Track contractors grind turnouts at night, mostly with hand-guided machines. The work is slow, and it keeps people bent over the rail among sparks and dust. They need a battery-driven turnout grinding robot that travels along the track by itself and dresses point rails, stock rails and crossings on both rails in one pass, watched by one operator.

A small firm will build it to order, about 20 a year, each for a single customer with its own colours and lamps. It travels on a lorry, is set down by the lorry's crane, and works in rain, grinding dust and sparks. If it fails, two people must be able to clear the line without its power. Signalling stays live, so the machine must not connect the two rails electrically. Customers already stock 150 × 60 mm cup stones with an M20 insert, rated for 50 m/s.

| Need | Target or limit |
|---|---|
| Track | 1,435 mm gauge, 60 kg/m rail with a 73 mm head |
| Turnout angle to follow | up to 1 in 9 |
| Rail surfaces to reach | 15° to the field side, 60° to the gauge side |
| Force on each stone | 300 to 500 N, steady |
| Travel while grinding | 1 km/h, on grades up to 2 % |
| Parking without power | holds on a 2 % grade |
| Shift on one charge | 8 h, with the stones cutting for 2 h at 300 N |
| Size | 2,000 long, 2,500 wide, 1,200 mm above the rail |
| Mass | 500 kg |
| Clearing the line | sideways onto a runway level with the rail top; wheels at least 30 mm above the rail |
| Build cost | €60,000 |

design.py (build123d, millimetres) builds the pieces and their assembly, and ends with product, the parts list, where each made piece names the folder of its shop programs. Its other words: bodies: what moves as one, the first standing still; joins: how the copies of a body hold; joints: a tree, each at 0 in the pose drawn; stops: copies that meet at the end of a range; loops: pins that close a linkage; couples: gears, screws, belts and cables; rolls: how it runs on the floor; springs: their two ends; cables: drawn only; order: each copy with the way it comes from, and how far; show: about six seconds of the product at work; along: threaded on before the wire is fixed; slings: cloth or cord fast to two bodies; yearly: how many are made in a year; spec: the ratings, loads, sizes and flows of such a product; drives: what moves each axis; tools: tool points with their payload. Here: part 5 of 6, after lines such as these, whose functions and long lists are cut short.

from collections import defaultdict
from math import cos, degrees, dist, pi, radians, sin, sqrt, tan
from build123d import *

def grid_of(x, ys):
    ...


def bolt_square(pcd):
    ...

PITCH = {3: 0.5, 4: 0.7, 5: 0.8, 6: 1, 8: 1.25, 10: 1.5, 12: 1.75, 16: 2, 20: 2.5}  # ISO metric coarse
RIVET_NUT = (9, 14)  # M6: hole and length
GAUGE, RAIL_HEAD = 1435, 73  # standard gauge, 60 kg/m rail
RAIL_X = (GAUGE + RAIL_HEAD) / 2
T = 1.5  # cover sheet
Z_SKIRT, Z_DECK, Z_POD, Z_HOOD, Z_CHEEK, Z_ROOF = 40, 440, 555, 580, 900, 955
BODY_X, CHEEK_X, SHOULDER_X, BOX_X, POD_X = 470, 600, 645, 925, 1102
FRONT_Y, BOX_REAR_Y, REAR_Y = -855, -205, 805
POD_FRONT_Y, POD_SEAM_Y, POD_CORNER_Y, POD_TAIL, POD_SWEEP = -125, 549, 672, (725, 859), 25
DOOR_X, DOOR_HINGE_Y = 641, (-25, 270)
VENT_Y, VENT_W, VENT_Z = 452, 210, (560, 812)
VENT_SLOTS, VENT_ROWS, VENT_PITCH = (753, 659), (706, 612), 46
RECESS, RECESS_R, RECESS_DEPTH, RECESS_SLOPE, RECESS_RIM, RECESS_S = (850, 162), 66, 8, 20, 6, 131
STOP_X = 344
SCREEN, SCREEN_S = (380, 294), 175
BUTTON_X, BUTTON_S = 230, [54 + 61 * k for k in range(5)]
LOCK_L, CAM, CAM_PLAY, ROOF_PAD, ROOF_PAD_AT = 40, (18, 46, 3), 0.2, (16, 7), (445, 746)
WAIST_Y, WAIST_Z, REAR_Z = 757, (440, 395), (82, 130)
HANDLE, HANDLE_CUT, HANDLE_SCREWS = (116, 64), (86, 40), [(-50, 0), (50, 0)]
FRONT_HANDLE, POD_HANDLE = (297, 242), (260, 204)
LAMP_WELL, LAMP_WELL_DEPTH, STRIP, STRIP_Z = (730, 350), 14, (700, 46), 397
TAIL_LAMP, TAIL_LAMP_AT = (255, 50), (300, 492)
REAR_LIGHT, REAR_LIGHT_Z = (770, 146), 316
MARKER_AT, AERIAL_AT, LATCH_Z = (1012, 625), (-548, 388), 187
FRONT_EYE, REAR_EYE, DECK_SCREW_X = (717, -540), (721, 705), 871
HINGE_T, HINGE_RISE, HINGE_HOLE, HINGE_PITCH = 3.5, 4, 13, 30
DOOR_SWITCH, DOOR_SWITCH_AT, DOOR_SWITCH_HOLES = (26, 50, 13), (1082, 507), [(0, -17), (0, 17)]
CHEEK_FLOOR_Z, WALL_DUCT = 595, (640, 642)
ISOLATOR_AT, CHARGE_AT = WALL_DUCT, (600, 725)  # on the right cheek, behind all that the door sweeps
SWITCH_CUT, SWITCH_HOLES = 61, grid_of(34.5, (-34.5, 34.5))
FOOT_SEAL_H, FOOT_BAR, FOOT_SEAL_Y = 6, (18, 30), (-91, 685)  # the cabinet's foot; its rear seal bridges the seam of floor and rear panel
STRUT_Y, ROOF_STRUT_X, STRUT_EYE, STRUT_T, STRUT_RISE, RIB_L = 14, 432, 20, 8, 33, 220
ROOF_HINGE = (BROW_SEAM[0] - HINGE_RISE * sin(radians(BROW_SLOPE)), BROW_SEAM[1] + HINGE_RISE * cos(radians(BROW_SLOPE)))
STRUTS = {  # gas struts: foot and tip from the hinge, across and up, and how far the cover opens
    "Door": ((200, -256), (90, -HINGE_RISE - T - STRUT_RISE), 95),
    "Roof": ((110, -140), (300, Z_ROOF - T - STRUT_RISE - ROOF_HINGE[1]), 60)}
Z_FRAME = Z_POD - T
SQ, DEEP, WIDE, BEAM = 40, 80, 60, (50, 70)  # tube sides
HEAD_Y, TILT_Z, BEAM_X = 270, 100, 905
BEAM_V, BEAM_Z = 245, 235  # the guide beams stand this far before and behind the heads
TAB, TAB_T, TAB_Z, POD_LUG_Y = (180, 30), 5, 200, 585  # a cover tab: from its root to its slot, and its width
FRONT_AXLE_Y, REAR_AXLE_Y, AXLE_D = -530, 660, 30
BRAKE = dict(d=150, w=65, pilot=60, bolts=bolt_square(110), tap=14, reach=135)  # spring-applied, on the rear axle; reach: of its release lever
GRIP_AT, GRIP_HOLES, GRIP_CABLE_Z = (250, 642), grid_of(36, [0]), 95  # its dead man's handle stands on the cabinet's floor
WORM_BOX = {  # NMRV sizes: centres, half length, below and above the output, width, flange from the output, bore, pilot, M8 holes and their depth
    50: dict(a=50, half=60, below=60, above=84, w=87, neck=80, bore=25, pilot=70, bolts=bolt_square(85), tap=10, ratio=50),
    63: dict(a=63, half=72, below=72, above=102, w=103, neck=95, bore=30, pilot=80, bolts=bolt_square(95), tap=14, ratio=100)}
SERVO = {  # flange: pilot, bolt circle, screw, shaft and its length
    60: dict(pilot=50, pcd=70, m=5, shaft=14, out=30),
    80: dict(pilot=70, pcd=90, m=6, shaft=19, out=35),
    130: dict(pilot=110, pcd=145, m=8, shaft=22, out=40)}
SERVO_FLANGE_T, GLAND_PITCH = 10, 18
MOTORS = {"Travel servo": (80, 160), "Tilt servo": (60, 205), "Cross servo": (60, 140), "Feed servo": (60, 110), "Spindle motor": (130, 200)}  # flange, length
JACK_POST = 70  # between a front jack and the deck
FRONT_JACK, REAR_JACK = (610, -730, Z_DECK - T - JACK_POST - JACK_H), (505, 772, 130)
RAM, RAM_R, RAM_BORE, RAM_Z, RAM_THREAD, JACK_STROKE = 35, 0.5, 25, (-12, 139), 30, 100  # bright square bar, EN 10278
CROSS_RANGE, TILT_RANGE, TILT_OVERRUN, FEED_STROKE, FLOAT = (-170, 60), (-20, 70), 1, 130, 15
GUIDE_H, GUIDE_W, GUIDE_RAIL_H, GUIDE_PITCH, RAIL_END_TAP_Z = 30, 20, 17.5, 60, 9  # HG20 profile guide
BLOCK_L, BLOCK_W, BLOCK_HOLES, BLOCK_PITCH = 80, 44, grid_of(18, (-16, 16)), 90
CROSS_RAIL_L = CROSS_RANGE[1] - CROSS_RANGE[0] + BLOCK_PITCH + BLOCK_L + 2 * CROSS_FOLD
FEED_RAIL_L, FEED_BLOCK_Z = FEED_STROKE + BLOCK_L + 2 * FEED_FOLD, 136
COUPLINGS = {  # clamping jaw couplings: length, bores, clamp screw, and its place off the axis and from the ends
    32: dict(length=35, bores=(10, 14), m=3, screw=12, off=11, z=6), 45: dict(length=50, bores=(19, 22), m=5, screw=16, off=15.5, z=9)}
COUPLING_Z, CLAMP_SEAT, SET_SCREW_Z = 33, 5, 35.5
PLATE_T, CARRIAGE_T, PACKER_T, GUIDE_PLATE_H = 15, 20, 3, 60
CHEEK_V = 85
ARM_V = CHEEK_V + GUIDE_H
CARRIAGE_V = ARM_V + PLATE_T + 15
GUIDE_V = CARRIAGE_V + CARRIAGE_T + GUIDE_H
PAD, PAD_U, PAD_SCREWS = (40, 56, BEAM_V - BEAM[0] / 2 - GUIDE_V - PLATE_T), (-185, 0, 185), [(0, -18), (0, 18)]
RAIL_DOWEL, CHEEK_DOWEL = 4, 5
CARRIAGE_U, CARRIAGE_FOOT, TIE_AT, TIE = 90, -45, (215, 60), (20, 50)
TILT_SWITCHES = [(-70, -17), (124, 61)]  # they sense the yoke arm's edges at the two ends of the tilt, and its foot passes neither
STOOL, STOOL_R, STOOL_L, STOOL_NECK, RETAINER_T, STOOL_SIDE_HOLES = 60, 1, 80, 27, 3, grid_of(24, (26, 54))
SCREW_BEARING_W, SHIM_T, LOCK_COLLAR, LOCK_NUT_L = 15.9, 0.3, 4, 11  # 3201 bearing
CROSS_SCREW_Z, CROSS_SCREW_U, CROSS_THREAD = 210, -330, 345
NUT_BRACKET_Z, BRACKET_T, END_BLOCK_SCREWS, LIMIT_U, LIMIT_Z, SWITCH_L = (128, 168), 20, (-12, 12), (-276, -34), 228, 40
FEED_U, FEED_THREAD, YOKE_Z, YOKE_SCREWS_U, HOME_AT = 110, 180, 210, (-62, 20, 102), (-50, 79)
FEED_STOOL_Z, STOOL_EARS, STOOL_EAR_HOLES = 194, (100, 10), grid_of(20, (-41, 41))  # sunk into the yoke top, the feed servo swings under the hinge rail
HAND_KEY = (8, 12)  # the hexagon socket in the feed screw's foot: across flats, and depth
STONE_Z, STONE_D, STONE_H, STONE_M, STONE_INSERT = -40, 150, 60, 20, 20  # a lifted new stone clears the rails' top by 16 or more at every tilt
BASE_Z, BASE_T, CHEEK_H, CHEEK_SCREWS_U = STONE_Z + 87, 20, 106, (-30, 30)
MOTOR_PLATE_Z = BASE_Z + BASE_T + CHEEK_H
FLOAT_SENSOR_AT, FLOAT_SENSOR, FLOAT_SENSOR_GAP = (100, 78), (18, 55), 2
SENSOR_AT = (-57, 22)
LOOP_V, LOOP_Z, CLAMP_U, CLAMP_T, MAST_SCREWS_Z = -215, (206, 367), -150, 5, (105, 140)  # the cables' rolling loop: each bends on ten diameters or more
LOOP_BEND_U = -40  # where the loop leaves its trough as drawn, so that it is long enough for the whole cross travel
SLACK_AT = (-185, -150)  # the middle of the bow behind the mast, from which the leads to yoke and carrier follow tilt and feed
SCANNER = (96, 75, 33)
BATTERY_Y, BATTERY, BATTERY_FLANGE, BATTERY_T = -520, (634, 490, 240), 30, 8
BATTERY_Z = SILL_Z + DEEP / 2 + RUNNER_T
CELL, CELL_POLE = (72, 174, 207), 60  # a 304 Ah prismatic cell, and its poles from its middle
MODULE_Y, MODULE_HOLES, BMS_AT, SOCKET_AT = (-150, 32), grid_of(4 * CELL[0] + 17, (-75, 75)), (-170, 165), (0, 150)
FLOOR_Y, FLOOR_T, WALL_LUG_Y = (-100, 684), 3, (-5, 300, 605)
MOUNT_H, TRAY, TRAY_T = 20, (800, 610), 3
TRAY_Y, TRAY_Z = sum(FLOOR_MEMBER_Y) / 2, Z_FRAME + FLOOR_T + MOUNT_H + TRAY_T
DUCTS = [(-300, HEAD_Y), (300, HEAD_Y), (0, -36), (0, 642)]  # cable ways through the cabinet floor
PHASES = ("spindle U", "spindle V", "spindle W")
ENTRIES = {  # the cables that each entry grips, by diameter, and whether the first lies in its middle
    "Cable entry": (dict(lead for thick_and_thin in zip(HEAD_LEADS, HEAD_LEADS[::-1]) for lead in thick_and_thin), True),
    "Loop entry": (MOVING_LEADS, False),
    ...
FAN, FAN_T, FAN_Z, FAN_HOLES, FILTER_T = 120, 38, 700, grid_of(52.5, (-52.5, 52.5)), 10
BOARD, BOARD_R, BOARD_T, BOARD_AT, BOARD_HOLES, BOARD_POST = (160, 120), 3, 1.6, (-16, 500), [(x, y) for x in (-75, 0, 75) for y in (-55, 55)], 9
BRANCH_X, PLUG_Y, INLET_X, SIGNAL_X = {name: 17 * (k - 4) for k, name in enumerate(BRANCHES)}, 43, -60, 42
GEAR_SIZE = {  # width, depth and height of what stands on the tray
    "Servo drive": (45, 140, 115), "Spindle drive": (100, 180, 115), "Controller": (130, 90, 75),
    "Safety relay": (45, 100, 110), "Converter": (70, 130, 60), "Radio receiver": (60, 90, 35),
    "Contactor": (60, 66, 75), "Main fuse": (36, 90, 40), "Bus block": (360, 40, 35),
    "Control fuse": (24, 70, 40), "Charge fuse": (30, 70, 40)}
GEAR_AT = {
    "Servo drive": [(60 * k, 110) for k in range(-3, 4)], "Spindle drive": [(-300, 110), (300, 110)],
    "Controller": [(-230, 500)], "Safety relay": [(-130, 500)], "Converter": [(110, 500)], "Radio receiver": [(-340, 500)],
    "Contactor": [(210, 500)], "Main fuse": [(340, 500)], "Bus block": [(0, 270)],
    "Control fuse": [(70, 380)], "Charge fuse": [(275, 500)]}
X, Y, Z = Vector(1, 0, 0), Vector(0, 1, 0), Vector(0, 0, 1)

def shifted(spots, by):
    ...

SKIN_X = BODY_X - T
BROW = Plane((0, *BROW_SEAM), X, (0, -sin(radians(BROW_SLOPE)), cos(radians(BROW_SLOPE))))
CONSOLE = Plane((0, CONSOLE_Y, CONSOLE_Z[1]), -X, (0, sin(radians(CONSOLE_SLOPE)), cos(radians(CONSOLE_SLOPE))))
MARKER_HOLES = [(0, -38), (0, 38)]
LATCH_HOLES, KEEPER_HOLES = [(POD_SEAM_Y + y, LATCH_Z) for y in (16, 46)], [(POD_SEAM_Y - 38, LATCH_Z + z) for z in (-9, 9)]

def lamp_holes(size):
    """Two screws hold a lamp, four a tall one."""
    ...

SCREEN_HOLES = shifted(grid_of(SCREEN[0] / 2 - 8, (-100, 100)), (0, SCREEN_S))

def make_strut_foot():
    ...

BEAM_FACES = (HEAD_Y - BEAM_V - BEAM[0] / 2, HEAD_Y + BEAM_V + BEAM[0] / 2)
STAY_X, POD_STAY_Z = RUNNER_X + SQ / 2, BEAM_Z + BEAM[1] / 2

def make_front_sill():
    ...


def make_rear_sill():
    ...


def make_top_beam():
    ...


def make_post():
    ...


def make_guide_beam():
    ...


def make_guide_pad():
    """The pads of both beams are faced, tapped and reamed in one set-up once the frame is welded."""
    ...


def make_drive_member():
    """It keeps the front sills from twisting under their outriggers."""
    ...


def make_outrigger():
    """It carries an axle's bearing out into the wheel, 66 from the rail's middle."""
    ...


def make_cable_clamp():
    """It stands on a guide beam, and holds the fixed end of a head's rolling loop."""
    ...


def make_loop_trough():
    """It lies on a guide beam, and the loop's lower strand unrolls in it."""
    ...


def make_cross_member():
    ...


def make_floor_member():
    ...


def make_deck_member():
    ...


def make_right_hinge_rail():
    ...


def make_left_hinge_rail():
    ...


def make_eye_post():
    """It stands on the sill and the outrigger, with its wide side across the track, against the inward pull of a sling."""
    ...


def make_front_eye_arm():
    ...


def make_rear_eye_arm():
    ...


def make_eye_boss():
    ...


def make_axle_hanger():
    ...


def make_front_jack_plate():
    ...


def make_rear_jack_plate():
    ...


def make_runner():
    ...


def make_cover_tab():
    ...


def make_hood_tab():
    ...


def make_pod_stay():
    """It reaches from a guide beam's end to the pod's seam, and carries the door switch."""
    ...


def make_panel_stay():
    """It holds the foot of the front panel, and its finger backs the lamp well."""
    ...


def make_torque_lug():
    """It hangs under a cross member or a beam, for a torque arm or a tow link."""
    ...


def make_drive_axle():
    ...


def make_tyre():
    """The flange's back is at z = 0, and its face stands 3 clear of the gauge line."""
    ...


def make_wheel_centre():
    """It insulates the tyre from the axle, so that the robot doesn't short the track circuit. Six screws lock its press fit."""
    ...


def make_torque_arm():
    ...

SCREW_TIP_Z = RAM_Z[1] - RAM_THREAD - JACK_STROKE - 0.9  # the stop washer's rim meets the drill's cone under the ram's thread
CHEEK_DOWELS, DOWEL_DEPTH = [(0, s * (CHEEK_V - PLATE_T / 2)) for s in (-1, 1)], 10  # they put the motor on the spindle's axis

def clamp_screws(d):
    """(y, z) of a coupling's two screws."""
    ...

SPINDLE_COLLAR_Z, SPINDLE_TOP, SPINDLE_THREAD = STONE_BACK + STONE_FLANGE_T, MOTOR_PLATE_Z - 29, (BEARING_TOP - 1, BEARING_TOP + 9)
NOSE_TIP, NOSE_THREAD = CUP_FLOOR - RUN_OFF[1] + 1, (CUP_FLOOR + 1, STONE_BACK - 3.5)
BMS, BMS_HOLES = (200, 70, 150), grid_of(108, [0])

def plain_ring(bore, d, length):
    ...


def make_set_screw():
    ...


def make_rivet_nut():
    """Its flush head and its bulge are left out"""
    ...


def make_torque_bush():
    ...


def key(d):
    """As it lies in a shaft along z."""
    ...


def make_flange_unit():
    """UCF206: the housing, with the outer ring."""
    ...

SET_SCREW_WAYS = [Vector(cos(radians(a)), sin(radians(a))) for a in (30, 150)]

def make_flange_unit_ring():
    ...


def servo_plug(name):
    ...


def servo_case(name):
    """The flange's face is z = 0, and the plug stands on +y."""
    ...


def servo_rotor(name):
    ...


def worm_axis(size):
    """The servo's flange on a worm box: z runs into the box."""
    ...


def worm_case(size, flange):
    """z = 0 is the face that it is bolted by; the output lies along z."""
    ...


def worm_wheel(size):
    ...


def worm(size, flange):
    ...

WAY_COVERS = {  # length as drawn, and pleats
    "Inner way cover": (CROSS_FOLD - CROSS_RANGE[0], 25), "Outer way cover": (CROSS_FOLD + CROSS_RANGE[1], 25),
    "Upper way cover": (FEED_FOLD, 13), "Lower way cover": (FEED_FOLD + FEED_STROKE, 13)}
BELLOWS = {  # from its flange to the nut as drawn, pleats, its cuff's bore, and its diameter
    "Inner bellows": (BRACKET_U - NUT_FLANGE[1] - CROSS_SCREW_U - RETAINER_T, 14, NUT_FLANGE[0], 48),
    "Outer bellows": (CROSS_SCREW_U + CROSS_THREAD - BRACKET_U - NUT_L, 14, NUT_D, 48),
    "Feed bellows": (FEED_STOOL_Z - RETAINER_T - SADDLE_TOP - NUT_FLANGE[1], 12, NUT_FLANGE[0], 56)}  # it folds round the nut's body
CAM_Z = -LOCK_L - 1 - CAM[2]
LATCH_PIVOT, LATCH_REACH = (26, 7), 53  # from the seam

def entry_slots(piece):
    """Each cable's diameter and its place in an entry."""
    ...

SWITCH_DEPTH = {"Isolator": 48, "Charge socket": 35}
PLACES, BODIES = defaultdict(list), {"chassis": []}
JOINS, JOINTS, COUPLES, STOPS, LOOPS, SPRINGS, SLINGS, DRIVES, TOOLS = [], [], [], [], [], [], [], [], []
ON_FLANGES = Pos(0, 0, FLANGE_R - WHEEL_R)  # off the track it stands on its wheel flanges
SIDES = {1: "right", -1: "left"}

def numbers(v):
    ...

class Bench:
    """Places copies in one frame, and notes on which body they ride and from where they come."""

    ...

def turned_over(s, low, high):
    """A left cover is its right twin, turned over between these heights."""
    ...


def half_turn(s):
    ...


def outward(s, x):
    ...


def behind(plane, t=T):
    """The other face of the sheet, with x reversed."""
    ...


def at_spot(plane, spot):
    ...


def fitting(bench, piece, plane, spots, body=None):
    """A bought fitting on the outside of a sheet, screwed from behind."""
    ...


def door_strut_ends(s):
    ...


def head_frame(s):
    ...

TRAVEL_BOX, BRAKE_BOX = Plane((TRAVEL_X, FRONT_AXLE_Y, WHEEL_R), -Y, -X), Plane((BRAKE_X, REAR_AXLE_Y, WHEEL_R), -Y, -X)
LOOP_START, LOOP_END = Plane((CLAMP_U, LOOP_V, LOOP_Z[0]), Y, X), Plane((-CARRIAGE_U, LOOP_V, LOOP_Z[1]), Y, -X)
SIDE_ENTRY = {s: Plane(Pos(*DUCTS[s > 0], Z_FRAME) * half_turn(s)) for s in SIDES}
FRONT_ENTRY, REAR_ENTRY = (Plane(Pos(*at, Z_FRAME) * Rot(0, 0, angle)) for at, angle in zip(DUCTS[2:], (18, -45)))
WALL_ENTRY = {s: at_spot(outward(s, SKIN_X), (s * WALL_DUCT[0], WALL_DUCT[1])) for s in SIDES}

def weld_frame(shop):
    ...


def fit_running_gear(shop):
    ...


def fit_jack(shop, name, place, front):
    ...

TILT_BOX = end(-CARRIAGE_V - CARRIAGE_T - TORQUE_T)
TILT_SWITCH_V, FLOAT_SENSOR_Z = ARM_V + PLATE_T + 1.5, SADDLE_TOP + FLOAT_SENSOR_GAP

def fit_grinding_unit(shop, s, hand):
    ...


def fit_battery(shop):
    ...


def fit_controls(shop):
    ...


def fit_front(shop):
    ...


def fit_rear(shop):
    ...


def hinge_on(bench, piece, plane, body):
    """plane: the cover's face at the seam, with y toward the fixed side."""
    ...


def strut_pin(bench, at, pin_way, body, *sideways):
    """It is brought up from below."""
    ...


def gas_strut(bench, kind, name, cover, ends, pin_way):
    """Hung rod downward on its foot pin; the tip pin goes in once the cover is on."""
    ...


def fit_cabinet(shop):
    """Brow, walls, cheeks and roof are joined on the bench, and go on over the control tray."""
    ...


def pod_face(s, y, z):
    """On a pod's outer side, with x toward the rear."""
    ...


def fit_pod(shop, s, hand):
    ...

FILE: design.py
def fit_door(shop, s, hand, strip):
    door, bail, latch = f"{hand} door", f"{hand} latch", pod_face(s, POD_SEAM_Y, LATCH_Z)
    seam = lambda y: Plane((s * DOOR_X, y, Z_POD), s * Y, Z)
    strut, tip = gas_strut(shop, "Door", door, door, door_strut_ends(s), -Y), door_strut_ends(s)[1]
    g = shop.aside(f"{hand} door with its handle", body=door)
    wall = g.put(f"{hand.title()} door wall")
    top = g.put("Door top", turned_over(s, Z_FRAME, Z_POD), weld=[wall])
    g.put("Nut plate", *[seam(y).location * Pos(0, -HINGE_HOLE, -T) for y in DOOR_HINGE_Y], way=-Z, weld=[top])
    g.put("Door rib", Plane(tip + Y * (STRUT_EYE / 2 + STRUT_T * (s > 0)), s * X, -s * Y), way=-Z, weld=[top])
    fitting(g, "Handle", at_spot(outward(s, POD_X), (s * POD_HANDLE[0], POD_HANDLE[1])), HANDLE_SCREWS)
    fitting(g, "Latch keeper", latch, shifted(KEEPER_HOLES, (-POD_SEAM_Y, -LATCH_Z)))
    shop.fit(g, Z, 700)
    for y in DOOR_HINGE_Y:
        hinge_on(shop, "Door hinge", seam(y), door)
    strut_pin(shop, tip, -Y, door, -s * X * 60)
    pair = shop.unit(("Latch", latch, None), ("Latch bail", latch, bail), way=s * X, travel=60)
    shop.screws(4, 6, behind(latch), [(POD_SEAM_Y - y, 0) for y, _ in LATCH_HOLES])
    shop.put("Lifting eye", Pos(s * REAR_EYE[0], REAR_EYE[1], Z_POD))
    shop.joint(bail, "hinge", "chassis", latch.from_local_coords((LATCH_PIVOT[0], 0, LATCH_PIVOT[1])), latch.y_dir, range=[0, 150], holds_by=pair)
    shop.joint(door, "hinge", "chassis", (s * DOOR_X, 0, Z_POD + HINGE_RISE), -s * Y, range=[0, STRUTS["Door"][2]], after={bail: 150}, holds_by=strut)
    STOPS.append({"joint": door, "at": 0, "between": [wall, strip]})

def assemble():
    shop = Bench(ON_FLANGES, "chassis")
    weld_frame(shop)
    fit_running_gear(shop)
    for s, hand in SIDES.items():
        fit_jack(shop, f"front {hand} jack", Pos(s * FRONT_JACK[0], *FRONT_JACK[1:]) * half_turn(-1), True)
        fit_jack(shop, f"rear {hand} jack", Pos(s * REAR_JACK[0], *REAR_JACK[1:]), False)
    for s, hand in SIDES.items():
        fit_grinding_unit(shop, s, hand)
    fit_controls(shop)
    fit_battery(shop)
    fit_front(shop)
    fit_rear(shop)
    strips = {s: fit_pod(shop, s, hand) for s, hand in SIDES.items()}
    fit_cabinet(shop)
    for s, hand in SIDES.items():
        fit_door(shop, s, hand, strips[s])
    return shop.steps


ORDER = assemble()


# ================================================================ cables
# The ties that hold the fixed runs are left out
POWER, CONTROL, MOTOR, RED, BLUE = "black rubber", "#70747a plastic", "#e8701a plastic", "#c0281e plastic", "#2050b0 plastic"
BUS = "#6a3a9a plastic"
UNDER_FLOOR = Z_FRAME - SQ - 3


def run(d, corners, body="chassis", frame=ON_FLANGES, radius=None):
    """Points of a cable that follows straight legs on one body, with bends of up to this radius, or five diameters."""
    bench, p, through = Bench(frame, body), [Vector(c) for c in corners], []
    ways = [(b - a).normalized() for a, b in zip(p, p[1:])]
    legs = [(b - a).length / (1 if k in (0, len(p) - 2) else 2) for k, (a, b) in enumerate(zip(p, p[1:]))]
    spots = [(p[0], ways[0])]
    for k in range(1, len(p) - 1):
        back = min((radius or 5 * d) * tan(radians(ways[k - 1].get_angle(ways[k])) / 2), legs[k - 1], legs[k])
        spots += [(p[k] - ways[k - 1] * back, ways[k - 1]), (p[k] + ways[k] * back, ways[k])]
    for at, way in [*spots, (p[-1], ways[-1])]:
        if not through or dist(through[-1][1], bench.point(at)) > 0.5:
            through.append([body, bench.point(at), bench.way(way)])
    return through


def cable(d, finish, *runs):
    """Each run is a list of corners, or (corners, body, frame); between two bodies the cable hangs free."""
    return {"d": d, "finish": finish, "through": [spot for r in runs for spot in (run(d, r) if isinstance(r, list) else run(d, *r))]}


def terminal(name, end_sign, k=0, dx=0):
    """The top of a unit's front (-1) or rear (1) terminal block."""
    (x, y), (_, depth, h) = GEAR_AT[name][k], GEAR_SIZE[name]
    return (x + dx, y + end_sign * (depth / 2 - (12 if name in ("Contactor", "Main fuse") else 9)), TRAY_Z + h + 10)


def board_plug(x, row):
    return (BOARD_AT[0] + x, BOARD_AT[1] + PLUG_Y * row, TRAY_Z + BOARD_POST + BOARD_T)


def branch(name, dx=0):
    return board_plug(BRANCH_X[name] + dx, 1)


def arch(start, stop, z):
    """Up from one point, across at height z and down to the other."""
    return [start, (*start[:2], z), (*stop[:2], z), stop]


def in_entry(piece, plane, name, *depths):
    """Points on a cable's line through its slot, so far from the entry's plane."""
    _, x, y = entry_slots(piece)[name]
    return [tuple(plane.from_local_coords((x, y, depth))) for depth in depths]


def under_floor(piece, plane, name, z):
    return in_entry(piece, plane, name, z - Z_FRAME)[0]


def battery_cables():
    case, top, rear, d = ON_FLANGES * Pos(0, BATTERY_Y, BATTERY_Z), BATTERY_T + CELL[2] + 6, BATTERY[1] / 2, ENTRIES["Front entry"][0]["plus"]
    pole, pole_y, (x, y), socket_z = 3.5 * CELL[0], (MODULE_Y[0] + CELL_POLE, MODULE_Y[1] - CELL_POLE), BMS_AT, BATTERY_T + SOCKET_AT[1]
    inside, over, bms_end = [(d, POWER, [(pole, at, top) for at in pole_y])], top + d / 2 + 1, x + BMS[0] / 2
    for s, colour, start, lane in ((1, RED, pole_y[0], 45 - pole), (-1, BLUE, pole_y[1], -pole)):
        inside += [(d, colour, [(-pole, start, over - 2), (lane, start + 55, over), (lane, y, over), (lane, y, BATTERY_T + BMS[2])]),
                   (d, colour, [(bms_end, y - s * 14, socket_z - 6), (s * 14, y - s * 14, socket_z - 6), (s * 14, rear - 14, socket_z - 6)])]
    for k, at in enumerate(MODULE_Y):  # the cells' sense and thermistor leads
        face, z = -4 * CELL[0] - 8, 60 + 20 * k
        inside.append((5, CONTROL, [(face, at, z), (face - 15, at, z), (face - 15, y, z), (x - BMS[0] / 2, y, z)]))
    out_y, out_z = BATTERY_Y + rear + 36, BATTERY_Z + socket_z

    def from_socket(name, stop, z):
        foot = under_floor("Front entry", FRONT_ENTRY, name, out_z)
        return [(foot[0], out_y, out_z), *arch(foot, stop, z)]

    def to_cheek(name, source, z, depth):
        inner, outer = in_entry("Switch entry", WALL_ENTRY[1], name, -85, depth)
        return [*arch(source, inner, z), outer]

    def to_charger(name, source):
        corners = to_cheek(name, source, 735, 35)
        (x, y, z), back = corners[-1], CHEEK_X - SWITCH_DEPTH["Charge socket"]
        at = (CHARGE_AT[0] + (y - WALL_DUCT[0]) / 2, CHARGE_AT[1] + (z - WALL_DUCT[1]) / 2)
        return [*corners, (x, *at), (back, *at)]

    isolator = CHEEK_X - SWITCH_DEPTH["Isolator"] - SKIN_X
    return [*[cable(size, colour, (corners, "chassis", case)) for size, colour, corners in inside],
            cable(d, RED, from_socket("plus", terminal("Main fuse", 1), 790)),
            cable(d, BLUE, from_socket("minus", terminal("Bus block", 1, dx=-160), 790)),
            cable(4, BUS, from_socket("battery bus", terminal("Controller", -1, dx=50), 770)),
            cable(d, RED, to_cheek("in", terminal("Main fuse", -1), 760, isolator)),
            cable(d, RED, to_cheek("out", terminal("Contactor", -1), 780, isolator)),
            cable(d, RED, arch(terminal("Contactor", 1), terminal("Bus block", 1, dx=165), 760)),
            cable(7, RED, to_charger("charge plus", terminal("Charge fuse", 1))),
            cable(7, BLUE, to_charger("charge minus", terminal("Bus block", 1, dx=140)))]


def cabinet_cables():
    found = [cable(8, POWER, arch(terminal("Bus block", -1, dx=0.9 * x), terminal("Servo drive", 1, k), 745)) for k, (x, _) in enumerate(GEAR_AT["Servo drive"])]
    for k, s in enumerate((-1, 1)):
        end_x, y, z = s * GEAR_SIZE["Bus block"][0] / 2, GEAR_AT["Bus block"][0][1], TRAY_Z + 18
        found.append(cable(16, POWER, [(end_x, y, z), *arch((end_x + s * 50, y, z), terminal("Spindle drive", 1, k), 760)]))
    drives = sorted((x, y, TRAY_Z + GEAR_SIZE[name][2]) for name in ("Servo drive", "Spindle drive") for x, y in GEAR_AT[name])
    found += [cable(5, BUS, arch((a[0] + 8, *a[1:]), (b[0] - 12, *b[1:]), a[2] + 25)) for a, b in zip(drives, drives[1:])]
    first, last = (drives[0][0] - 20, *drives[0][1:]), (drives[-1][0] + 20, *drives[-1][1:])
    links = [(5, RED, terminal("Contactor", -1, dx=-4), terminal("Control fuse", -1), 745), (5, RED, terminal("Control fuse", 1), terminal("Converter", -1, dx=-15), 700),
             (5, BLUE, terminal("Bus block", 1, dx=110), terminal("Converter", -1), 700),
             (7, RED, terminal("Contactor", -1, dx=4), terminal("Charge fuse", -1), 700),
             (4, CONTROL, terminal("Safety relay", 1, dx=-7), terminal("Controller", 1, dx=48), 750),
             (6, POWER, terminal("Converter", 1), board_plug(INLET_X, -1), 690),
             (4, POWER, branch("stop circuit"), terminal("Safety relay", 1), 730), (4, POWER, branch("PLC"), terminal("Controller", 1, dx=55), 740),
             (4, POWER, branch("sensors"), terminal("Controller", 1, dx=25), 770), (4, POWER, branch("radio"), terminal("Radio receiver", 1), 750),
             (5, CONTROL, terminal("Controller", -1, dx=40), board_plug(SIGNAL_X, -1), 725),
             (5, BUS, terminal("Controller", -1, dx=30), first, 735), (4, BUS, terminal("Radio receiver", -1, dx=15), terminal("Controller", -1, dx=-55), 690),
             (4, CONTROL, terminal("Radio receiver", 1, dx=15), terminal("Safety relay", 1, dx=-5), 760),
             (4, CONTROL, terminal("Safety relay", -1, dx=5), (*GEAR_AT["Contactor"][0], TRAY_Z + GEAR_SIZE["Contactor"][2]), 745),
             (5, CONTROL, terminal("Safety relay", -1), last, 825)]
    found += [cable(d, colour, arch(a, b, z)) for d, colour, a, b, z in links]

    def console(x, s, depth=42):
        return CONSOLE.from_local_coords((x, s, -depth))

    from_console = [(4, POWER, 40, SCREEN_S + 60, 75, branch("touch panel")), (5, BUS, 100, SCREEN_S + 60, 75, terminal("Controller", 1, dx=40)),
                    (6, CONTROL, BUTTON_X - 5, BUTTON_S[-1], 75, terminal("Controller", 1, dx=-20)), (4, CONTROL, BUTTON_X + 5, BUTTON_S[0], 90, terminal("Safety relay", 1, dx=8))]
    for k, (d, colour, x, s, depth, stop) in enumerate(from_console):  # they run along the roof's hinge line, and twist
        y, z = ROOF_HINGE[0] + 100 - 9 * k, Z_ROOF - 25
        on_roof = [console(x, s), console(x, s, depth), console(x, 360, depth), (x, 460, z), (x, y, z), (x - 50, y, z)]
        found.append(cable(d, colour, (on_roof, "roof"), [(x - 250, y, z - 45), (x - 300, y, z - 45), (x - 300, y + 70, z - 58), (*stop[:2], z - 58), stop]))
    found += [cable(3, CONTROL, ([console(BUTTON_X, a + 5), console(BUTTON_X, a + 5, 62), console(BUTTON_X, b - 5, 62), console(BUTTON_X, b - 5)], "roof"))
              for a, b in zip(BUTTON_S[1:], BUTTON_S[2:])]
    fan, plug = (FAN_T / 2 - SKIN_X, VENT_Y + FAN / 2, FAN_Z), branch("fan")
    found.append(cable(3, POWER, [fan, (fan[0], 590, FAN_Z), (plug[0], 590, FAN_Z), (*plug[:2], FAN_Z), plug]))
    for s in SIDES:
        stop, (back, free) = terminal("Safety relay", -1, dx=3 * s - 3), (BROW.from_local_coords((s * STOP_X, -RECESS_S, -RECESS_DEPTH - d)) for d in (42, 80))
        found.append(cable(4, "#f0c010 plastic", [back, free, (s * 240, 60, 840), (*stop[:2], 840), stop]))
    (x, y), slot_y, (outer, inner) = AERIAL_AT, VENT_Y + VENT_PITCH, in_entry("Aerial entry", WALL_ENTRY[-1], "aerial", 50, -80)
    on_cheek = [(x, y + 15, Z_CHEEK + 2), (x, slot_y - 30, Z_CHEEK + 2), (-CHEEK_X - 18, slot_y, Z_CHEEK + 4), (-CHEEK_X - 18, slot_y, VENT_SLOTS[0])]
    found.append(cable(3, POWER, [*on_cheek, (outer[0], slot_y, VENT_SLOTS[0]), outer, *arch(inner, terminal("Radio receiver", -1, dx=-15), 700)]))
    return found


def lamp_cables():
    well_y, nose_y, over_battery = FRONT_Y + T + LAMP_WELL_DEPTH, BATTERY_Y - BATTERY[1] / 2 - 16, BATTERY_Z + BATTERY_T + BATTERY[2] + 8

    def rearward(name, plug, over, z):
        return arch(plug, under_floor("Rear entry", REAR_ENTRY, name, z), over)

    found = [cable(4, POWER, [*arch(branch("front light"), under_floor("Front entry", FRONT_ENTRY, "lamp", over_battery), 755),
                              (0, nose_y, over_battery), (0, nose_y, STRIP_Z), (0, well_y, STRIP_Z)]),
             cable(4, POWER, [*rearward("light", branch("rear lamps"), 640, REAR_LIGHT_Z), (0, REAR_Y, REAR_LIGHT_Z)])]
    for s, hand in SIDES.items():
        (x, z), marker = TAIL_LAMP_AT, (s * MARKER_AT[0], MARKER_AT[1])
        tail = rearward(f"{hand} tail", branch("rear lamps", 2 * s), 650, z)
        found += [cable(4, POWER, [*tail, (s * x, tail[-1][1], z), (s * x, WAIST_Y, z)]),
                  cable(4, POWER, [*rearward(f"{hand} marker", branch("markers", s), 660, UNDER_FLOOR), (s * 70, MARKER_AT[1], UNDER_FLOOR), (*marker, UNDER_FLOOR), (*marker, Z_POD)])]
    plug, foot = TRAVEL_BOX.from_local_coords(worm_axis(63).from_local_coords(servo_plug("Travel servo"))), under_floor("Front entry", FRONT_ENTRY, "travel", 495)
    found.append(cable(9, MOTOR, [*arch(terminal("Servo drive", -1, 3), foot, 745), (plug.X + 40, *foot[1:]), (plug.X + 40, foot[1], 300),
                                  (plug.X + 40, plug.Y, 300), plug + X * 40, plug]))
    return found


def brake_cables():
    """The coil's lead, and the Bowden cable from the dead man's handle: its sheath, and its wire from the post to the lever."""
    coil_plug, post, lever = (BRAKE_BOX.from_local_coords((0, r, z)) for r, z in ((55, BRAKE["w"]), (BRAKE["reach"], BRAKE["w"] - 4), (BRAKE["reach"], 16)))
    grip = Vector(GRIP_AT[0] - 26, GRIP_AT[1], Z_FRAME + FLOOR_T + GRIP_CABLE_Z)
    down, over, foot = under_floor("Rear entry", REAR_ENTRY, "brake", coil_plug.Z), *in_entry("Rear entry", REAR_ENTRY, "release", grip.Z - Z_FRAME, post.Z - Z_FRAME)
    return [cable(5, POWER, [*arch(terminal("Servo drive", 1, 3, 12), down, 775), coil_plug - X * 40, coil_plug]),
            cable(5, POWER, ([grip, grip - X * 20, over, foot, post - X * 20, post], "chassis", ON_FLANGES, 80)), cable(2, "steel", [post, lever])]


def head_cables(s, hand):
    """They drop through the entry beside the head. Those that move are tied into one rolling loop, from the clamp on the beam to the mast on the carriage."""
    unit, found = ON_FLANGES * head_frame(s), []
    duct_u, drop, motor_top = abs(DUCTS[0][0]) - RAIL_X, UNDER_FLOOR - TILT_Z - 15, MOTOR_PLATE_Z + PLATE_T

    def in_head(*points):
        return [(head_frame(s).inverse() * Pos(point)).position for point in points]

    def lead(name, colour, source, z, fixed, *further):
        """From its source at height z through its slot, along fixed corners, then over further runs."""
        corners = [*in_head(*arch(source, under_floor("Cable entry", SIDE_ENTRY[s], name, Vector(fixed[0]).Z + TILT_Z), z)), *fixed]
        found.append(cable(ENTRIES["Cable entry"][0][name], colour, (corners, "chassis", unit), *further))

    def looped(name, colour, source, z, on_carriage=(), *moving):
        (u, v, low), strand = in_entry("Loop entry", LOOP_START, name, duct_u - CLAMP_U, LOOP_BEND_U - CLAMP_U)
        mast, past_mast = in_entry("Loop entry", LOOP_END, name, -20, 45)
        high, bow_r = mast[2], SLACK_AT[1] - v
        loop_r, bow_u = (high - low) / 2, SLACK_AT[0] - bow_r
        bend = ([strand, (LOOP_BEND_U + loop_r, v, low), (LOOP_BEND_U + loop_r, v, low + loop_r)], "chassis", unit, loop_r)
        onward, radius = ([past_mast, *on_carriage], None) if on_carriage else ([(bow_u, v, high), (bow_u, SLACK_AT[1], high)], bow_r)
        lead(name, colour, source, z, [(u, v, drop), (u, v, low), (CLAMP_U + 25, v, low)], bend, ([mast, *onward], f"{hand} carriage", unit, radius),
             *[(way, f"{hand} {body}", unit) for way, body in moving])

    def servo_drive(k):
        return terminal("Servo drive", -1, 3 + s * k)

    def plc(k):
        return terminal("Controller", -1, dx=s * 5 * k - 10)

    _, v, z = servo_plug("Spindle motor")
    for k, name in enumerate(("spindle signal", *PHASES)):
        u = (k - 1.5) * GLAND_PITCH
        looped(name, MOTOR, terminal("Spindle drive", -1, s > 0, u), 800, (), ([(u, -v - 2, motor_top - z), (u, -v, motor_top - z)], "carrier"))
    _, v, z = servo_plug("Feed servo")
    z = FEED_STOOL_Z + STOOL_L - z
    looped("feed", MOTOR, servo_drive(3), 780, (), ([(20, -ARM_V, z), (FEED_U, -ARM_V, z), (FEED_U, -v, z)], "yoke"))
    plug = TILT_BOX.from_local_coords(worm_axis(50).from_local_coords(servo_plug("Tilt servo")))
    looped("tilt", MOTOR, servo_drive(2), 795, [(plug.X, plug.Y + 26, LOOP_Z[1] - 35), plug + Y * 26, plug])
    z = motor_top + 1.5 + SWITCH_L
    looped("home", CONTROL, plc(1), 847, (), ([(-80, -ARM_V, z + 14), (-80, HOME_AT[1], z + 14), (*HOME_AT, z + 14), (*HOME_AT, z)], "yoke"))
    z, over = FLOAT_SENSOR_Z + FLOAT_SENSOR[1], motor_top + MOTORS["Spindle motor"][1] + 6
    looped("float", CONTROL, plc(2), 850, (), ([(50, -CHEEK_V, over), (50, FLOAT_SENSOR_AT[1], over), (*FLOAT_SENSOR_AT, over), (*FLOAT_SENSOR_AT, z)], "carrier"))
    z, v = BASE_Z + BASE_T + 26, SENSOR_AT[1]
    looped("vibration", CONTROL, plc(3), 853, (), ([(-92, -CHEEK_V, over), (-92, v, over), (-92, v, z + 20), (*SENSOR_AT, z + 20), (*SENSOR_AT, z)], "carrier"))
    for k, (name, (u, z)) in enumerate(zip(("tilt in", "tilt out"), TILT_SWITCHES)):
        inside, tie, tail = 3 - CARRIAGE_V, TIE_AT[1] + TIE[1] / 2 + 6 + 4 * k, TILT_SWITCH_V + SWITCH_L
        looped(name, CONTROL, plc(4 + k), 823 + 6 * k, [(-135, inside, LOOP_Z[1] - 35), (-135, inside, tie + 60), (CARRIAGE_U, inside, tie + 60), (CARRIAGE_U + 60, inside, tie),
                                                        (TIE_AT[0], inside, tie), (TIE_AT[0], tail + 14, tie), (max(u, CARRIAGE_U) + 25, tail + 14, z), (u, tail + 14, z), (u, tail, z)])
    _, v, z = servo_plug("Cross servo")
    plug = Vector(CROSS_SCREW_U - STOOL_L + z, GUIDE_V - GUIDE_H + v, CROSS_SCREW_Z)
    lead("cross", MOTOR, servo_drive(1), 810, [plug + (0, 45, 170), plug + Y * 45, plug])
    tail = GUIDE_V - 4.5 + SWITCH_L
    for k, (name, u) in enumerate(zip(("cross in", "cross out"), LIMIT_U)):
        z = 382 + 8 * k
        lead(name, CONTROL, plc(6 + k), 835 + 6 * k, [(duct_u + 30, tail + 13, z), (u, tail + 13, z), (u, tail + 13, LIMIT_Z), (u, tail, LIMIT_Z)])
    duct_x, below = abs(DUCTS[0][0]), BEAM_Z - BEAM[1] / 2 - 4  # the last two run under the guide beams
    x, y, z, beam = RAIL_X - SCANNER[0] / 2, BEAM_FACES[0] - PAD[2] - SCANNER[2] / 2, BEAM_Z + 20, HEAD_Y - BEAM_V
    way = [(duct_x, y, drop + TILT_Z), (duct_x, y, below), (duct_x + 50, beam, below), (x - 110, beam, below), (x - 50, y, below), (x - 50, y, z), (x, y, z)]
    lead("scanner", BUS, plc(8), 817, in_head(*[(s * x, y, z) for x, y, z in way]))
    (x, y), z, beam, behind_beam = DOOR_SWITCH_AT, POD_STAY_Z + TAB_T + DOOR_SWITCH[2] / 2, HEAD_Y + BEAM_V, BEAM_FACES[1] + 20
    way = [(duct_x, behind_beam, UNDER_FLOOR - 5), (duct_x, behind_beam, below), (duct_x + 50, beam, below), (BEAM_X - 30, beam, below),
           (BEAM_X + 10, behind_beam, below), (BEAM_X + 10, behind_beam, z), (BEAM_X + 70, y, z), (x - DOOR_SWITCH[0] / 2, y, z)]
    lead("door", "#f0c010 plastic", terminal("Safety relay", 1, dx=3 * s + 3), 859, in_head(*[(s * x, y, z) for x, y, z in way]))
    return found


CABLES = [*battery_cables(), *cabinet_cables(), *lamp_cables(), *brake_cables(), *[c for s, hand in SIDES.items() for c in head_cables(s, hand)]]


def grinding(tilt, radius):
    """Cross, tilt and feed of both heads, with the stones on the gauge corners this far from their middles."""
    a, corner = radians(tilt), 13
    u, drop = corner - RAIL_HEAD / 2 - corner * sin(a), TILT_Z + corner - corner * cos(a)
    reach = (drop - radius * sin(a)) / cos(a)
    return both_heads(cross=round(u + radius * cos(a) - reach * sin(a), 1), tilt=tilt, feed=round(reach + STONE_Z, 1))


def both_heads(**values):
    return {f"{hand} {axis}": value for hand in SIDES.values() for axis, value in values.items()}


YELLOW, BLACK, WHITE, GREY = "#f0b810 paint", "#141416 paint", "#e8e6de paint", "#4a4e54 paint"
SHEET, MILD, C45, ALLOY, TURNING, PLATE, BENDING = ("steel DC01", "mild steel S235", "steel C45", "alloy steel 42CrMo4", "free-cutting steel 11SMnPb30",
                                                    "aluminium 6061-T6", "aluminium 5052-H32")
MADE = [  # material, finish, pieces
    (SHEET, BLACK, "Right box wall, Left box wall, Wheel hatch, Box deck, Front panel, Lamp well rim, Lamp well back, Panel deck, Cheek band, Cheek side, Switch cheek side, Cheek floor, Vent plate"),
    (SHEET, YELLOW, "Hood skin, Hood side, Roof, Cabinet wall, Brow skin, Roof side, Wall flange, Roof flange, Foot flange, Brow flange, Foot bar, Gutter, Brow recess, Rear panel, Rear side, Front bumper"),
    (SHEET, WHITE, "Shoulder deck, Right shoulder, Left shoulder, Right door wall, Left door wall, Door top, Right pod wall, Left pod wall, Pod top, Seam strip"),
    (BENDING, "#2a4f8a paint", "Battery cover, Battery end"),
    (MILD, YELLOW, "Front pocket rim, Front pocket back, Front tow link"),
    (MILD, BLACK, "Rear pocket rim, Rear pocket back, Rear tow link, Rear bumper, Roller fork"),
    (MILD, WHITE, "Jack casing, Rear jack casing, Jack cap"),
    (MILD, "#b3261e paint", "Guard top, Guard band, Guard skirt"),
    (MILD, GREY, "Front sill, Rear sill, Top beam, Post, Guide beam, Guide pad, Drive member, Cross member, Floor member, Deck member, Right hinge rail, Left hinge rail, Eye post, "
                 "Front eye arm, Rear eye arm, Eye boss, Outrigger, Axle hanger, Front jack plate, Rear jack plate, Runner, Torque lug, Torque arm, Brake arm, "
                 "Tilt plate, Cable clamp, Loop trough, Cable mast, Cover tab, Hood tab, Pod stay, Panel stay, Lug, Nut plate, Hinge bar, Strut rib, Door rib, Strut foot, Strut boss"),
    (MILD, "zinc steel", "Bottom seat, Middle seat, Jack ram, Jack foot, Bearing retainer, Nut saddle, Run-off flange"),
    (TURNING, "zinc steel", "Axle cap, Roller pin, Float post, Float sleeve, Cap spigot"),
    (C45, GREY, "Drive axle, Idler axle"),
    (C45, "blackened steel", "Wheel hub, Jack screw, Jack rod, Deck rod, Drive trunnion, Idler trunnion, Spindle sleeve, Bearing cap, Stone flange, Inner spacer, Outer spacer"),
    (C45, "steel", "Tyre"),
    (ALLOY, "blackened steel", "Spindle"),
    (PLATE, "aluminium", "Guide plate, Screw plate, Drive carriage, Idler carriage, Tie bar, Motor stool, Feed stool, End block, Nut bracket, Yoke arm, Yoke top, "
                         "Spindle base, Spindle cheek, Motor plate, Battery base, Top seat, Deck seat"),
    (BENDING, "aluminium", "Cabinet floor, Control tray, Guide packer"),
    ("phenolic laminate", "#7a4a22 plastic", "Wheel centre"), ("PA6", "#d9b866 plastic", "Roller"), ("phosphor bronze", "bronze", "Thrust washer"),
    ("stainless steel 304", "stainless steel", "Jack spring"), ("spring steel", "zinc steel", "Float spring, Balance spring"), ("FR4", "green plastic", "Interface board")]


def thread(d, z, at=(0, 0), pitch=None, male=False):
    return {"male": male, "d": d, "pitch": pitch or PITCH[d], "from": [*at, z[0]], "to": [*at, z[1]]}


def slanted(d, start, stop):
    return {"male": False, "d": d, "pitch": PITCH[d], "from": numbers(start), "to": numbers(stop)}


def threads(d, spots, z):
    return [thread(d, z, at) for at in spots]


def bought(name, grams, finish="steel", material="steel", **more):
    return {"bought": name, "grams": grams, "finish": finish, "material": material, **more}


def motor(piece, name, grams):
    return {piece: bought(name, round(0.8 * grams), "#1c1c1e paint", "aluminium"), piece + " rotor": bought(name, round(0.2 * grams))}


def reducer(size, flange, grams):
    box, inlet, s = WORM_BOX[size], worm_axis(size), SERVO[flange]
    name = f"worm reducer NMRV0{size}, {box['ratio']}:1, sealed, bored {box['bore']}, with servo flange"
    taps = [slanted(s["m"], *(inlet.from_local_coords((*at, z)) for z in (0, 13))) for at in bolt_square(s["pcd"])] + threads(8, box["bolts"], (0, box["tap"]))
    return {f"Worm box {size}": bought(name, round(0.6 * grams), "#2f62a8 paint", "aluminium", threads=taps),
            f"Worm wheel {size}": bought(name, round(0.28 * grams), "bronze", "bronze"), f"Worm shaft {size}": bought(name, round(0.12 * grams))}


def jaw_coupling(d, grams):
    c = COUPLINGS[d]
    return bought(f"clamping jaw coupling {d} x {c['length']}, bores {c['bores'][0]} and {c['bores'][1]}", grams, "aluminium", "aluminium",
                  threads=[slanted(c["m"], (-0.75, *at), (CLAMP_SEAT - c["screw"] - 1, *at)) for at in clamp_screws(d)])


def screw_set(axis, length, grams, more=""):
    name = f"ball screw 16 x 4 x {length} with flanged nut and wipers, ends machined{more}"
    return {f"{axis} screw": bought(name, grams, threads=[thread(12, (15, 28), pitch=1, male=True)]), f"{axis} nut": bought(name, 180)}


def profile_rail(length):
    taps = [slanted(5, (s * length / 2, 0, RAIL_END_TAP_Z), (s * (length / 2 - 9.5), 0, RAIL_END_TAP_Z)) for s in (-1, 1)]
    return bought(f"profile guide rail HGR20 x {length}, ends tapped", round(2.2 * length), threads=taps)


def sponge(name, grams):
    return bought(f"self-adhesive hollow EPDM sponge seal, {name}", grams, "black rubber", "foam")


def pair(first, second, name, grams, *finishes, **more):
    return {first: bought(name, grams[0], *finishes[:1], **more), second: bought(name, grams[1], *finishes[-1:])}


def pilot(piece, name, **caps):
    return {piece: bought(name, 45, "chrome", threads=[thread(22, (0, -14), pitch=1, male=True)]),
            **{cap.replace("_", " "): bought(name, 8, finish, "PC") for cap, finish in caps.items()}}


def lit(name, grams, finish, spots):
    return bought(name, grams, finish, "PC", threads=threads(4, spots, (0, 5.2)))


# Every screw of the heads, the running gear, the jacks and the struts is set with medium threadlocker.
STANDARD = {"Screw": "ISO4762", "Black screw": "ISO4762", "Button screw": "ISO7380"}
SCREW_FINISH = {"Black screw": {"finish": "blackened steel"}, "Button screw": {"finish": "stainless steel"}}
BOUGHT = {
    **{name: {"bought": f"{STANDARD[kind]} {size}", **SCREW_FINISH.get(kind, {})}
       for name in PLACES for kind, _, size in [name.rpartition(" ")] if kind in STANDARD and size[0] == "M"},
    "Set screw": {"bought": "ISO4026 M6x6"}, "Hinge screw": {"bought": "ISO10642 M4x10"}, "Roller bolt": {"bought": "ISO4017 M8x16"}, "Fan nut": {"bought": "ISO10511 M4"},
    **{f"Clinch nut M{size}": {"bought": f"CLINCH M{size}"} for size in (4, 6)},
    "Board post": {"bought": f"STANDOFF M3x{BOARD_POST + TRAY_T}"}, "Roof pad": {"bought": f"FOOT {ROOF_PAD[0]}x{ROOF_PAD[1]}"},
    "Rivet nut": bought("blind rivet nut M6 with flush head", 3, "zinc steel", threads=[thread(6, (0, -RIVET_NUT[1]))]),
    "Spring pin": bought("spring pin ISO 8752 4 x 20", 1, "blackened steel"),
    "Screw lock nut": bought("square bearing lock nut M12 x 1, with collar and locking screw", 14, "blackened steel", threads=[thread(12, (0, LOCK_NUT_L), pitch=1)]),
    "Switch nut": {"bought": "ISO4035 M8x1"}, "Jack clip": {"bought": "DIN6799 12"}, "Skirt washer": {"bought": "ISO7089 M5"},
    "Guide dowel": {"bought": f"ISO2338 {RAIL_DOWEL}x28"}, "Cheek dowel": {"bought": f"ISO2338 {CHEEK_DOWEL}x{2 * DOWEL_DEPTH}"},
    "Bearing shim": bought("shim ring DIN 988 22 x 32 x 0.3", 1), "Hub washer": bought("shim ring DIN 988 30 x 42 x 1.5", 8),
    "Wheel bush": bought("plain bearing bush ISO 3547 30 x 34 x 40, steel with PTFE", 60),
    "Wheel pin": bought("hardened clevis pin ISO 2341 B 10 x 55", 39, "zinc steel"),
    "Pin clip": bought("R-clip DIN 11024 2.5", 4, "zinc steel", "spring steel", flexible=True),
    "Torque bush": bought("bonded rubber and steel bush 10 x 25 x 16", 35, "black plastic"),
    **pair("Bearing 6205 outer", "Bearing 6205 inner", "ball bearing 6205 2RS, 25 x 52 x 15", (88, 40)),
    **pair("Bearing 6002 outer", "Bearing 6002 inner", "ball bearing 6002 2RS, 15 x 32 x 9", (21, 9)),
    **pair("Bearing 6000 outer", "Bearing 6000 inner", "ball bearing 6000 2RS, 10 x 26 x 8", (13, 6)),
    **pair("Bearing 7205 outer", "Bearing 7205 inner", "angular contact bearing 7205 AC P5, sealed, 25 x 52 x 15, of a matched back-to-back pair with 150 N preload", (90, 40)),
    **pair("Bearing 3201 outer", "Bearing 3201 inner", "double row angular contact bearing 3201 2RS, 12 x 32 x 15.9", (42, 16)),
    "Flange bearing": bought("flange bearing unit UCF206", 950, "#2f62a8 paint"),
    "Flange bearing ring": bought("flange bearing unit UCF206", 150,
                                  threads=[slanted(6, way * 20 + Z * SET_SCREW_Z, way * 15 + Z * SET_SCREW_Z) for way in SET_SCREW_WAYS]),
    "Jack stop washer": bought("hardened clamping washer DIN 6340 M8", 11, "blackened steel"),
    "Stone washer": bought("hardened clamping washer DIN 6340 M8", 11, "blackened steel"), "Stone bolt": {"bought": "ISO4017 M8x20"},
    "Axle key": bought("parallel key DIN 6885 A 8 x 7 x 50", 21), "Trunnion key": bought("parallel key DIN 6885 A 8 x 7 x 50", 21),
    "Spindle lock nut": bought("self-locking bearing nut KM5, M25 x 1.5", 28, threads=[thread(25, (0, 7), pitch=1.5)]),
    "Lifting eye": bought("eye bolt DIN 580 M16", 280, "zinc steel", threads=[thread(16, (0, -27), male=True)]),
    "Deck post": bought("hexagon spacer M6 x 70, male and female", 45, "zinc steel", threads=[thread(6, (0, -8), male=True), thread(6, (JACK_POST, 0.3 * JACK_POST))]),
    **motor("Travel servo", "servo motor 48 V 750 W 2.4 N m, 80 flange, with brake and absolute encoder", 3600),
    **motor("Tilt servo", "servo motor 48 V 400 W 1.27 N m with 4:1 planetary gearhead, 60 flange, brake and multi-turn absolute encoder", 2800),
    **motor("Cross servo", "servo motor 48 V 400 W 1.27 N m, 60 flange, with brake and multi-turn absolute encoder", 1800),
    **motor("Feed servo", "servo motor 48 V 200 W 0.64 N m, 60 flange, with 1.3 N m holding brake and multi-turn absolute encoder", 1400),
    **motor("Spindle motor", "brushless motor 48 V 3500 W 8.4 N m 4000 rpm, 130 flange, with brake and encoder", 10000),
    **pair("Parking brake", "Brake rotor", "shaft-mounted spring-applied brake 40 N m, 24 V 45 W, 12 W holding, sealed, bored 30, with hand release", (3800, 700),
           "#1c1c1e paint", "steel", threads=threads(8, BRAKE["bolts"], (0, BRAKE["tap"]))),
    "Release handle": bought("dead man's brake handle for a Bowden cable, 5:1, with spring return", 320, "#c0281e paint", "aluminium"),
    **reducer(63, 80, 6200), **reducer(50, 60, 3500), **screw_set("Cross", CROSS_THREAD, 480), **screw_set("Feed", FEED_THREAD, 270, f", hexagon socket {HAND_KEY[0]} in its free end"),
    "Screw coupling": jaw_coupling(32, 60), "Spindle coupling": jaw_coupling(45, 170),
    "Cross rail": profile_rail(CROSS_RAIL_L), "Feed rail": profile_rail(FEED_RAIL_L),
    **{piece: bought(f"sparkproof way cover for a size 20 guide, {pleats} pleats", 4 * pleats, "black fabric", "fabric") for piece, (_, pleats) in WAY_COVERS.items()},
    **{piece: bought(f"sparkproof bellows {d}, {pleats} pleats, with flange and cuff {cuff}", 5 * pleats, "black fabric", "fabric") for piece, (_, pleats, cuff, d) in BELLOWS.items()},
    "Screw cap": bought("silicone cap 28 x 123", 20, "black rubber", "silicone"),
    "Guide block": bought("profile guide block HGH20CA with scrapers", 300, threads=threads(5, BLOCK_HOLES, (GUIDE_H, GUIDE_H - 7))),
    "Buffer": bought("stop buffer 20 x 20, polyurethane on a steel sleeve for M6", 30, "black plastic"),
    "Cross buffer": bought("stop buffer 22 x 18, polyurethane on a 16 steel sleeve for M10", 35, "black plastic"),
    "Tilt buffer": bought("stop buffer 24 x 32, polyurethane on a steel sleeve for M10", 60, "black plastic"),
    "Float sensor": bought("inductive distance sensor M18 x 1, 24 V, non-flush, analogue to 20 mm", 60, threads=[thread(18, (0, FLOAT_SENSOR[1]), pitch=1, male=True)]),
    "Sensor nut": bought("sensor nut M18 x 1", 7, threads=[thread(18, (0, 4), pitch=1)]),
    "Rail scanner": bought("laser profile scanner 24 V 5 W, with protective windows", 380, "#2b2d31 paint", "aluminium"),
    "Limit switch": bought("inductive proximity switch M8 x 1, 24 V, senses all metals at 3 mm", 15, threads=[thread(8, (0, SWITCH_L), pitch=1, male=True)]),
    "Door switch": bought("inductive safety switch 24 V, two channels, senses steel at 10 mm", 40, "#f0c010 plastic", "PBT"),
    "Vibration sensor": bought("vibration sensor 24 V with M6 stud", 25, threads=[thread(6, (0, -7), male=True)]),
    "Stone": bought("cup stone 150 x 60, zirconia alumina, 50 m/s, M20 insert", 2300, "#4b4643 plastic", "resin-bonded abrasive", threads=[thread(STONE_M, (0, -STONE_INSERT))]),
    **pair("Door strut", "Door strut rod", "gas strut 350 N, 8 x 18, with end damping", (130, 80), "black paint", "chrome"),
    **pair("Roof strut", "Roof strut rod", "gas strut 220 N, 8 x 18, with end damping", (130, 80), "black paint", "chrome"),
    "Strut pin": bought("shoulder screw ISO 7379 8 x 20, M6", 15, threads=[thread(6, (0, -11), male=True)]),

    **pair("Roof hinge", "Roof hinge leaf", "butt hinge 50 x 40", (25, 20), "chrome"), **pair("Door hinge", "Door hinge leaf", "butt hinge 70 x 40", (35, 28), "chrome"),
    **pair("Latch", "Latch bail", "toggle latch", (45, 8), "stainless steel", threads=threads(4, [(y - POD_SEAM_Y, 0) for y, _ in LATCH_HOLES], (0, 5.2))),
    "Latch keeper": bought("keeper for toggle latch", 15, "stainless steel", threads=threads(4, shifted(KEEPER_HOLES, (-POD_SEAM_Y, -LATCH_Z)), (0, 4.5))),
    "Handle": bought("recessed pull handle 116 x 64", 130, "stainless steel", "zinc", threads=threads(4, HANDLE_SCREWS, (0, 5.2))),
    "Cam lock": bought("quarter-turn cam lock 19 x 40", 45, "chrome", "zinc", threads=[thread(19, (0, -LOCK_L), pitch=1, male=True)]),
    "Lock plug": bought("quarter-turn cam lock 19 x 40", 30, "chrome", "zinc", threads=[thread(5, (CAM_Z, CAM_Z + 12))]),
    "Lock cam": bought("flat cam 46 for a cam lock", 20, "zinc steel"),
    "Lock nut": bought("panel nut M19 x 1", 6, "zinc steel", threads=[thread(19, (0, 4), pitch=1)]),
    "Button nut": bought("panel nut M22 x 1", 7, "zinc steel", threads=[thread(22, (0, 4), pitch=1)]),
    **pilot("Push button", "push button 22 mm, 24 V 3 A", Green_cap="#1fa866 plastic", Red_cap="#d02a3a plastic"),
    **pilot("Selector switch", "key switch 22 mm, two channels, 24 V 3 A", Selector_knob="black plastic"),
    **pilot("Emergency stop", "emergency stop switch 22 mm, two break contacts, 24 V 3 A", Stop_mushroom="#d8344a plastic"),
    **pair("Screen", "Screen glass", "touch panel 15 inch, 24 V 20 W", (2300, 500), "#b8bcc0 paint", "#aebccb plastic",
           threads=threads(4, shifted(SCREEN_HOLES, (0, -SCREEN_S)), (0, 5.2))),
    "Light strip": lit("LED light bar 24 V 18 W", 380, "#aab4c8 plastic", lamp_holes(STRIP)),
    "Tail lamp": lit("LED tail lamp 24 V 4 W", 90, "#dcd6cc plastic", lamp_holes(TAIL_LAMP)),
    "Rear light": lit("LED light panel 24 V 12 W", 750, "#9fb0e4 plastic", lamp_holes(REAR_LIGHT)),
    "Marker lamp": lit("LED marker lamp 24 V 1 W", 25, "#17b08a plastic", MARKER_HOLES),
    "Aerial": bought("aerial 433 MHz on a magnet foot", 45, "black plastic", "ferrite magnet"),
    "Fan": bought("fan 120 x 38 with finger guards, 24 V 10 W, 230 m3/h", 270, "black plastic", "PBT"),
    "Filter": bought("fan filter 120 with spark mesh and mat", 70, "black plastic", "aluminium"),
    "Side seal": sponge("14 x 8", 20), "Gutter seal": sponge("14 x 15, with end pads 8 thick", 45), "Sill seal": sponge("14 x 30", 60), "Foot seal": sponge("14 x 10, as a frame", 110),
    "Foot spacer": bought(f"steel spacer sleeve 14 x 6.6 x {FOOT_SEAL_H + T}", 7),
    "Rubber mount": bought("anti-vibration mount 25 x 20, M6", 25, "black plastic", threads=[thread(6, (0, -18), male=True), thread(6, (MOUNT_H, MOUNT_H - 9))]),
    **{piece: bought(f"split cable entry grommet 60 with strain relief, {len(leads)} ways", 50, "black rubber", "rubber") for piece, (leads, _) in ENTRIES.items()},
    "Servo drive": bought("servo drive 48 V 25 A, 60 A peak, CANopen, with brake output, STO and safe limited speed", 750, "#2b2d31 paint", "aluminium"),
    "Spindle drive": bought("brushless motor drive 48 V 100 A, 200 A peak, CANopen, with brake output, STO and safe limited speed", 2200, "#2b2d31 paint", "aluminium"),
    "Controller": bought("PLC 24 V 10 W with CANopen", 520, "#c9ccce plastic", "ABS"),
    "Safety relay": bought("two-channel safety relay 24 V with mode inputs, speed monitor and delayed contacts", 300, "#f0c010 plastic", "ABS"),
    "Converter": bought("DC converter 48 V to 24 V 350 W", 700, "aluminium", "aluminium"),
    "Radio receiver": bought("safety radio receiver 24 V 2 W with stop and enabling channels", 220, "#55585c plastic", "ABS"),
    "Contactor": bought("DC contactor 400 A with precharge, coil 24 V", 480, "black plastic", "PBT"),
    "Main fuse": bought("fuse 300 A 80 V in its holder", 160, "black plastic", "PBT"),
    "Control fuse": bought("fuse 10 A 80 V in its holder", 60, "black plastic", "PBT"),
    "Charge fuse": bought("fuse 63 A 80 V in its holder", 80, "black plastic", "PBT"),
    "Charge socket": bought("panel charging socket 63 A with cap, IP67", 180, "black plastic", "PC", threads=threads(4, SWITCH_HOLES, (0, 5.2))),
    "Isolator": bought("lockable panel battery isolator switch 350 A, IP67", 400, "black plastic", "PBT", threads=threads(4, SWITCH_HOLES, (0, 5.2))),
    "Bus block": bought("two-pole fused distribution block 300 A", 900, "#8a8d90 plastic", "PA6"),
    "Cell module": bought("LiFePO4 module 8S 25.6 V 304 Ah", 46000, "#3f7fc4 plastic", "aluminium"),
    "Battery manager": bought("battery management unit 16S 300 A, 600 A for 10 s, with fuse, protection and thermistors", 1800, "#2b2d31 paint", "aluminium"),
    "Battery socket": bought("two-pole battery socket and plug 350 A with signal pins", 220, "#e07a1a plastic", "PC", threads=threads(4, grid_of(36, [0]), (0, 5.2)))}

PLANNED = {"Jack screw": {"threads": [thread(20, (SCREW_TIP_Z, RAM_Z[1] - 6), male=True)]},
           "Jack ram": {"threads": [thread(20, (RAM_Z[1], RAM_Z[1] - RAM_THREAD))]},
           "Spindle": {"threads": [thread(STONE_M, NOSE_THREAD, male=True), thread(25, SPINDLE_THREAD, pitch=1.5, male=True)]}}
LIFTED, SHOULDER_PASS, GAUGE_PASS = both_heads(feed=0), grinding(15, 55), grinding(TILT_RANGE[1], 70)
SHOW = [{"move": both_heads(latch=150), "seconds": 0.2},
        {"move": both_heads(door=STRUTS["Door"][2]), "seconds": 0.7},
        {"light": True, "move": both_heads(feed=TILT_Z + STONE_Z, spindle=-720), "seconds": 0.4},
        {"move": {"front axle": 120, **both_heads(spindle=-2880)}, "seconds": 0.9, "steady": True},
        {"move": {**LIFTED, **both_heads(spindle=-3240)}, "seconds": 0.2},
        {"move": {**SHOULDER_PASS, **LIFTED, **both_heads(spindle=-4320)}, "seconds": 0.5},
        {"move": {**SHOULDER_PASS, **both_heads(spindle=-5040)}, "seconds": 0.3},
        {"move": {"front axle": 0, **both_heads(spindle=-7200)}, "seconds": 0.9, "steady": True},
        {"move": {**LIFTED, **both_heads(spindle=-7560)}, "seconds": 0.2},
        {"move": {**GAUGE_PASS, **LIFTED, **both_heads(spindle=-9360)}, "seconds": 0.8},
        {"move": {**GAUGE_PASS, **both_heads(spindle=-10080)}, "seconds": 0.3},
        {"move": {"front axle": 120, **both_heads(spindle=-12240)}, "seconds": 0.9, "steady": True}]

if __name__ == "__main__":
    def copies(name, piece):
        return [place * piece for place in PLACES[name]]

    assembly = Compound(children=[
        *copies("Top beam", make_top_beam()),  # Top beam
        *copies("Post", make_post()),  # Post
        *copies("Front sill", make_front_sill()),  # Front sill
        *copies("Rear sill", make_rear_sill()),  # Rear sill
        *copies("Outrigger", make_outrigger()),  # Outrigger
        *copies("Axle hanger", make_axle_hanger()),  # Axle hanger
        *copies("Right hinge rail", make_right_hinge_rail()),  # Right hinge rail
        *copies("Eye post", make_eye_post()),  # Eye post
        *copies("Front eye arm", make_front_eye_arm()),  # Front eye arm
        *copies("Eye boss", make_eye_boss()),  # Eye boss
        *copies("Rear eye arm", make_rear_eye_arm()),  # Rear eye arm
        *copies("Front jack plate", make_front_jack_plate()),  # Front jack plate
        *copies("Left hinge rail", make_left_hinge_rail()),  # Left hinge rail
        *copies("Drive member", make_drive_member()),  # Drive member
        *copies("Cross member", make_cross_member()),  # Cross member
        *copies("Guide beam", make_guide_beam()),  # Guide beam
        *copies("Strut foot", make_strut_foot()),  # Strut foot
        *copies("Pod stay", make_pod_stay()),  # Pod stay
        *copies("Guide pad", make_guide_pad()),  # Guide pad
        *copies("Cable clamp", make_cable_clamp()),  # Cable clamp
        *copies("Loop trough", make_loop_trough()),  # Loop trough
        *copies("Floor member", make_floor_member()),  # Floor member
        *copies("Deck member", make_deck_member()),  # Deck member
        *copies("Runner", make_runner()),  # Runner
        *copies("Panel stay", make_panel_stay()),  # Panel stay
        *copies("Cover tab", make_cover_tab()),  # Cover tab
        *copies("Hood tab", make_hood_tab()),  # Hood tab
        *copies("Torque lug", make_torque_lug()),  # Torque lug
        *copies("Rear jack plate", make_rear_jack_plate()),  # Rear jack plate
        *copies("Rivet nut", make_rivet_nut()),  # Rivet nut
        *copies("Worm box 63", worm_case(63, 80)),  # Worm box 63
        *copies("Worm wheel 63", worm_wheel(63)),  # Worm wheel 63
        *copies("Worm shaft 63", worm(63, 80)),  # Worm shaft 63
        *copies("Travel servo", servo_case("Travel servo")),  # Travel servo
        *copies("Travel servo rotor", servo_rotor("Travel servo")),  # Travel servo rotor
        *copies("Torque arm", make_torque_arm()),  # Torque arm
        *copies("Torque bush", make_torque_bush()),  # Torque bush
        *copies("Drive axle", make_drive_axle()),  # Drive axle
        *copies("Axle key", key(AXLE_D)),  # Axle key
        *copies("Flange bearing", make_flange_unit()),  # Flange bearing
        *copies("Flange bearing ring", make_flange_unit_ring()),  # Flange bearing ring
        *copies("Set screw", make_set_screw()),  # Set screw
        *copies("Hub washer", plain_ring(AXLE_D + 0.1, 42, 1.5)),  # Hub washer
        *copies("Tyre", make_tyre()),  # Tyre
        *copies("Wheel centre", make_wheel_centre()),  # Wheel centre
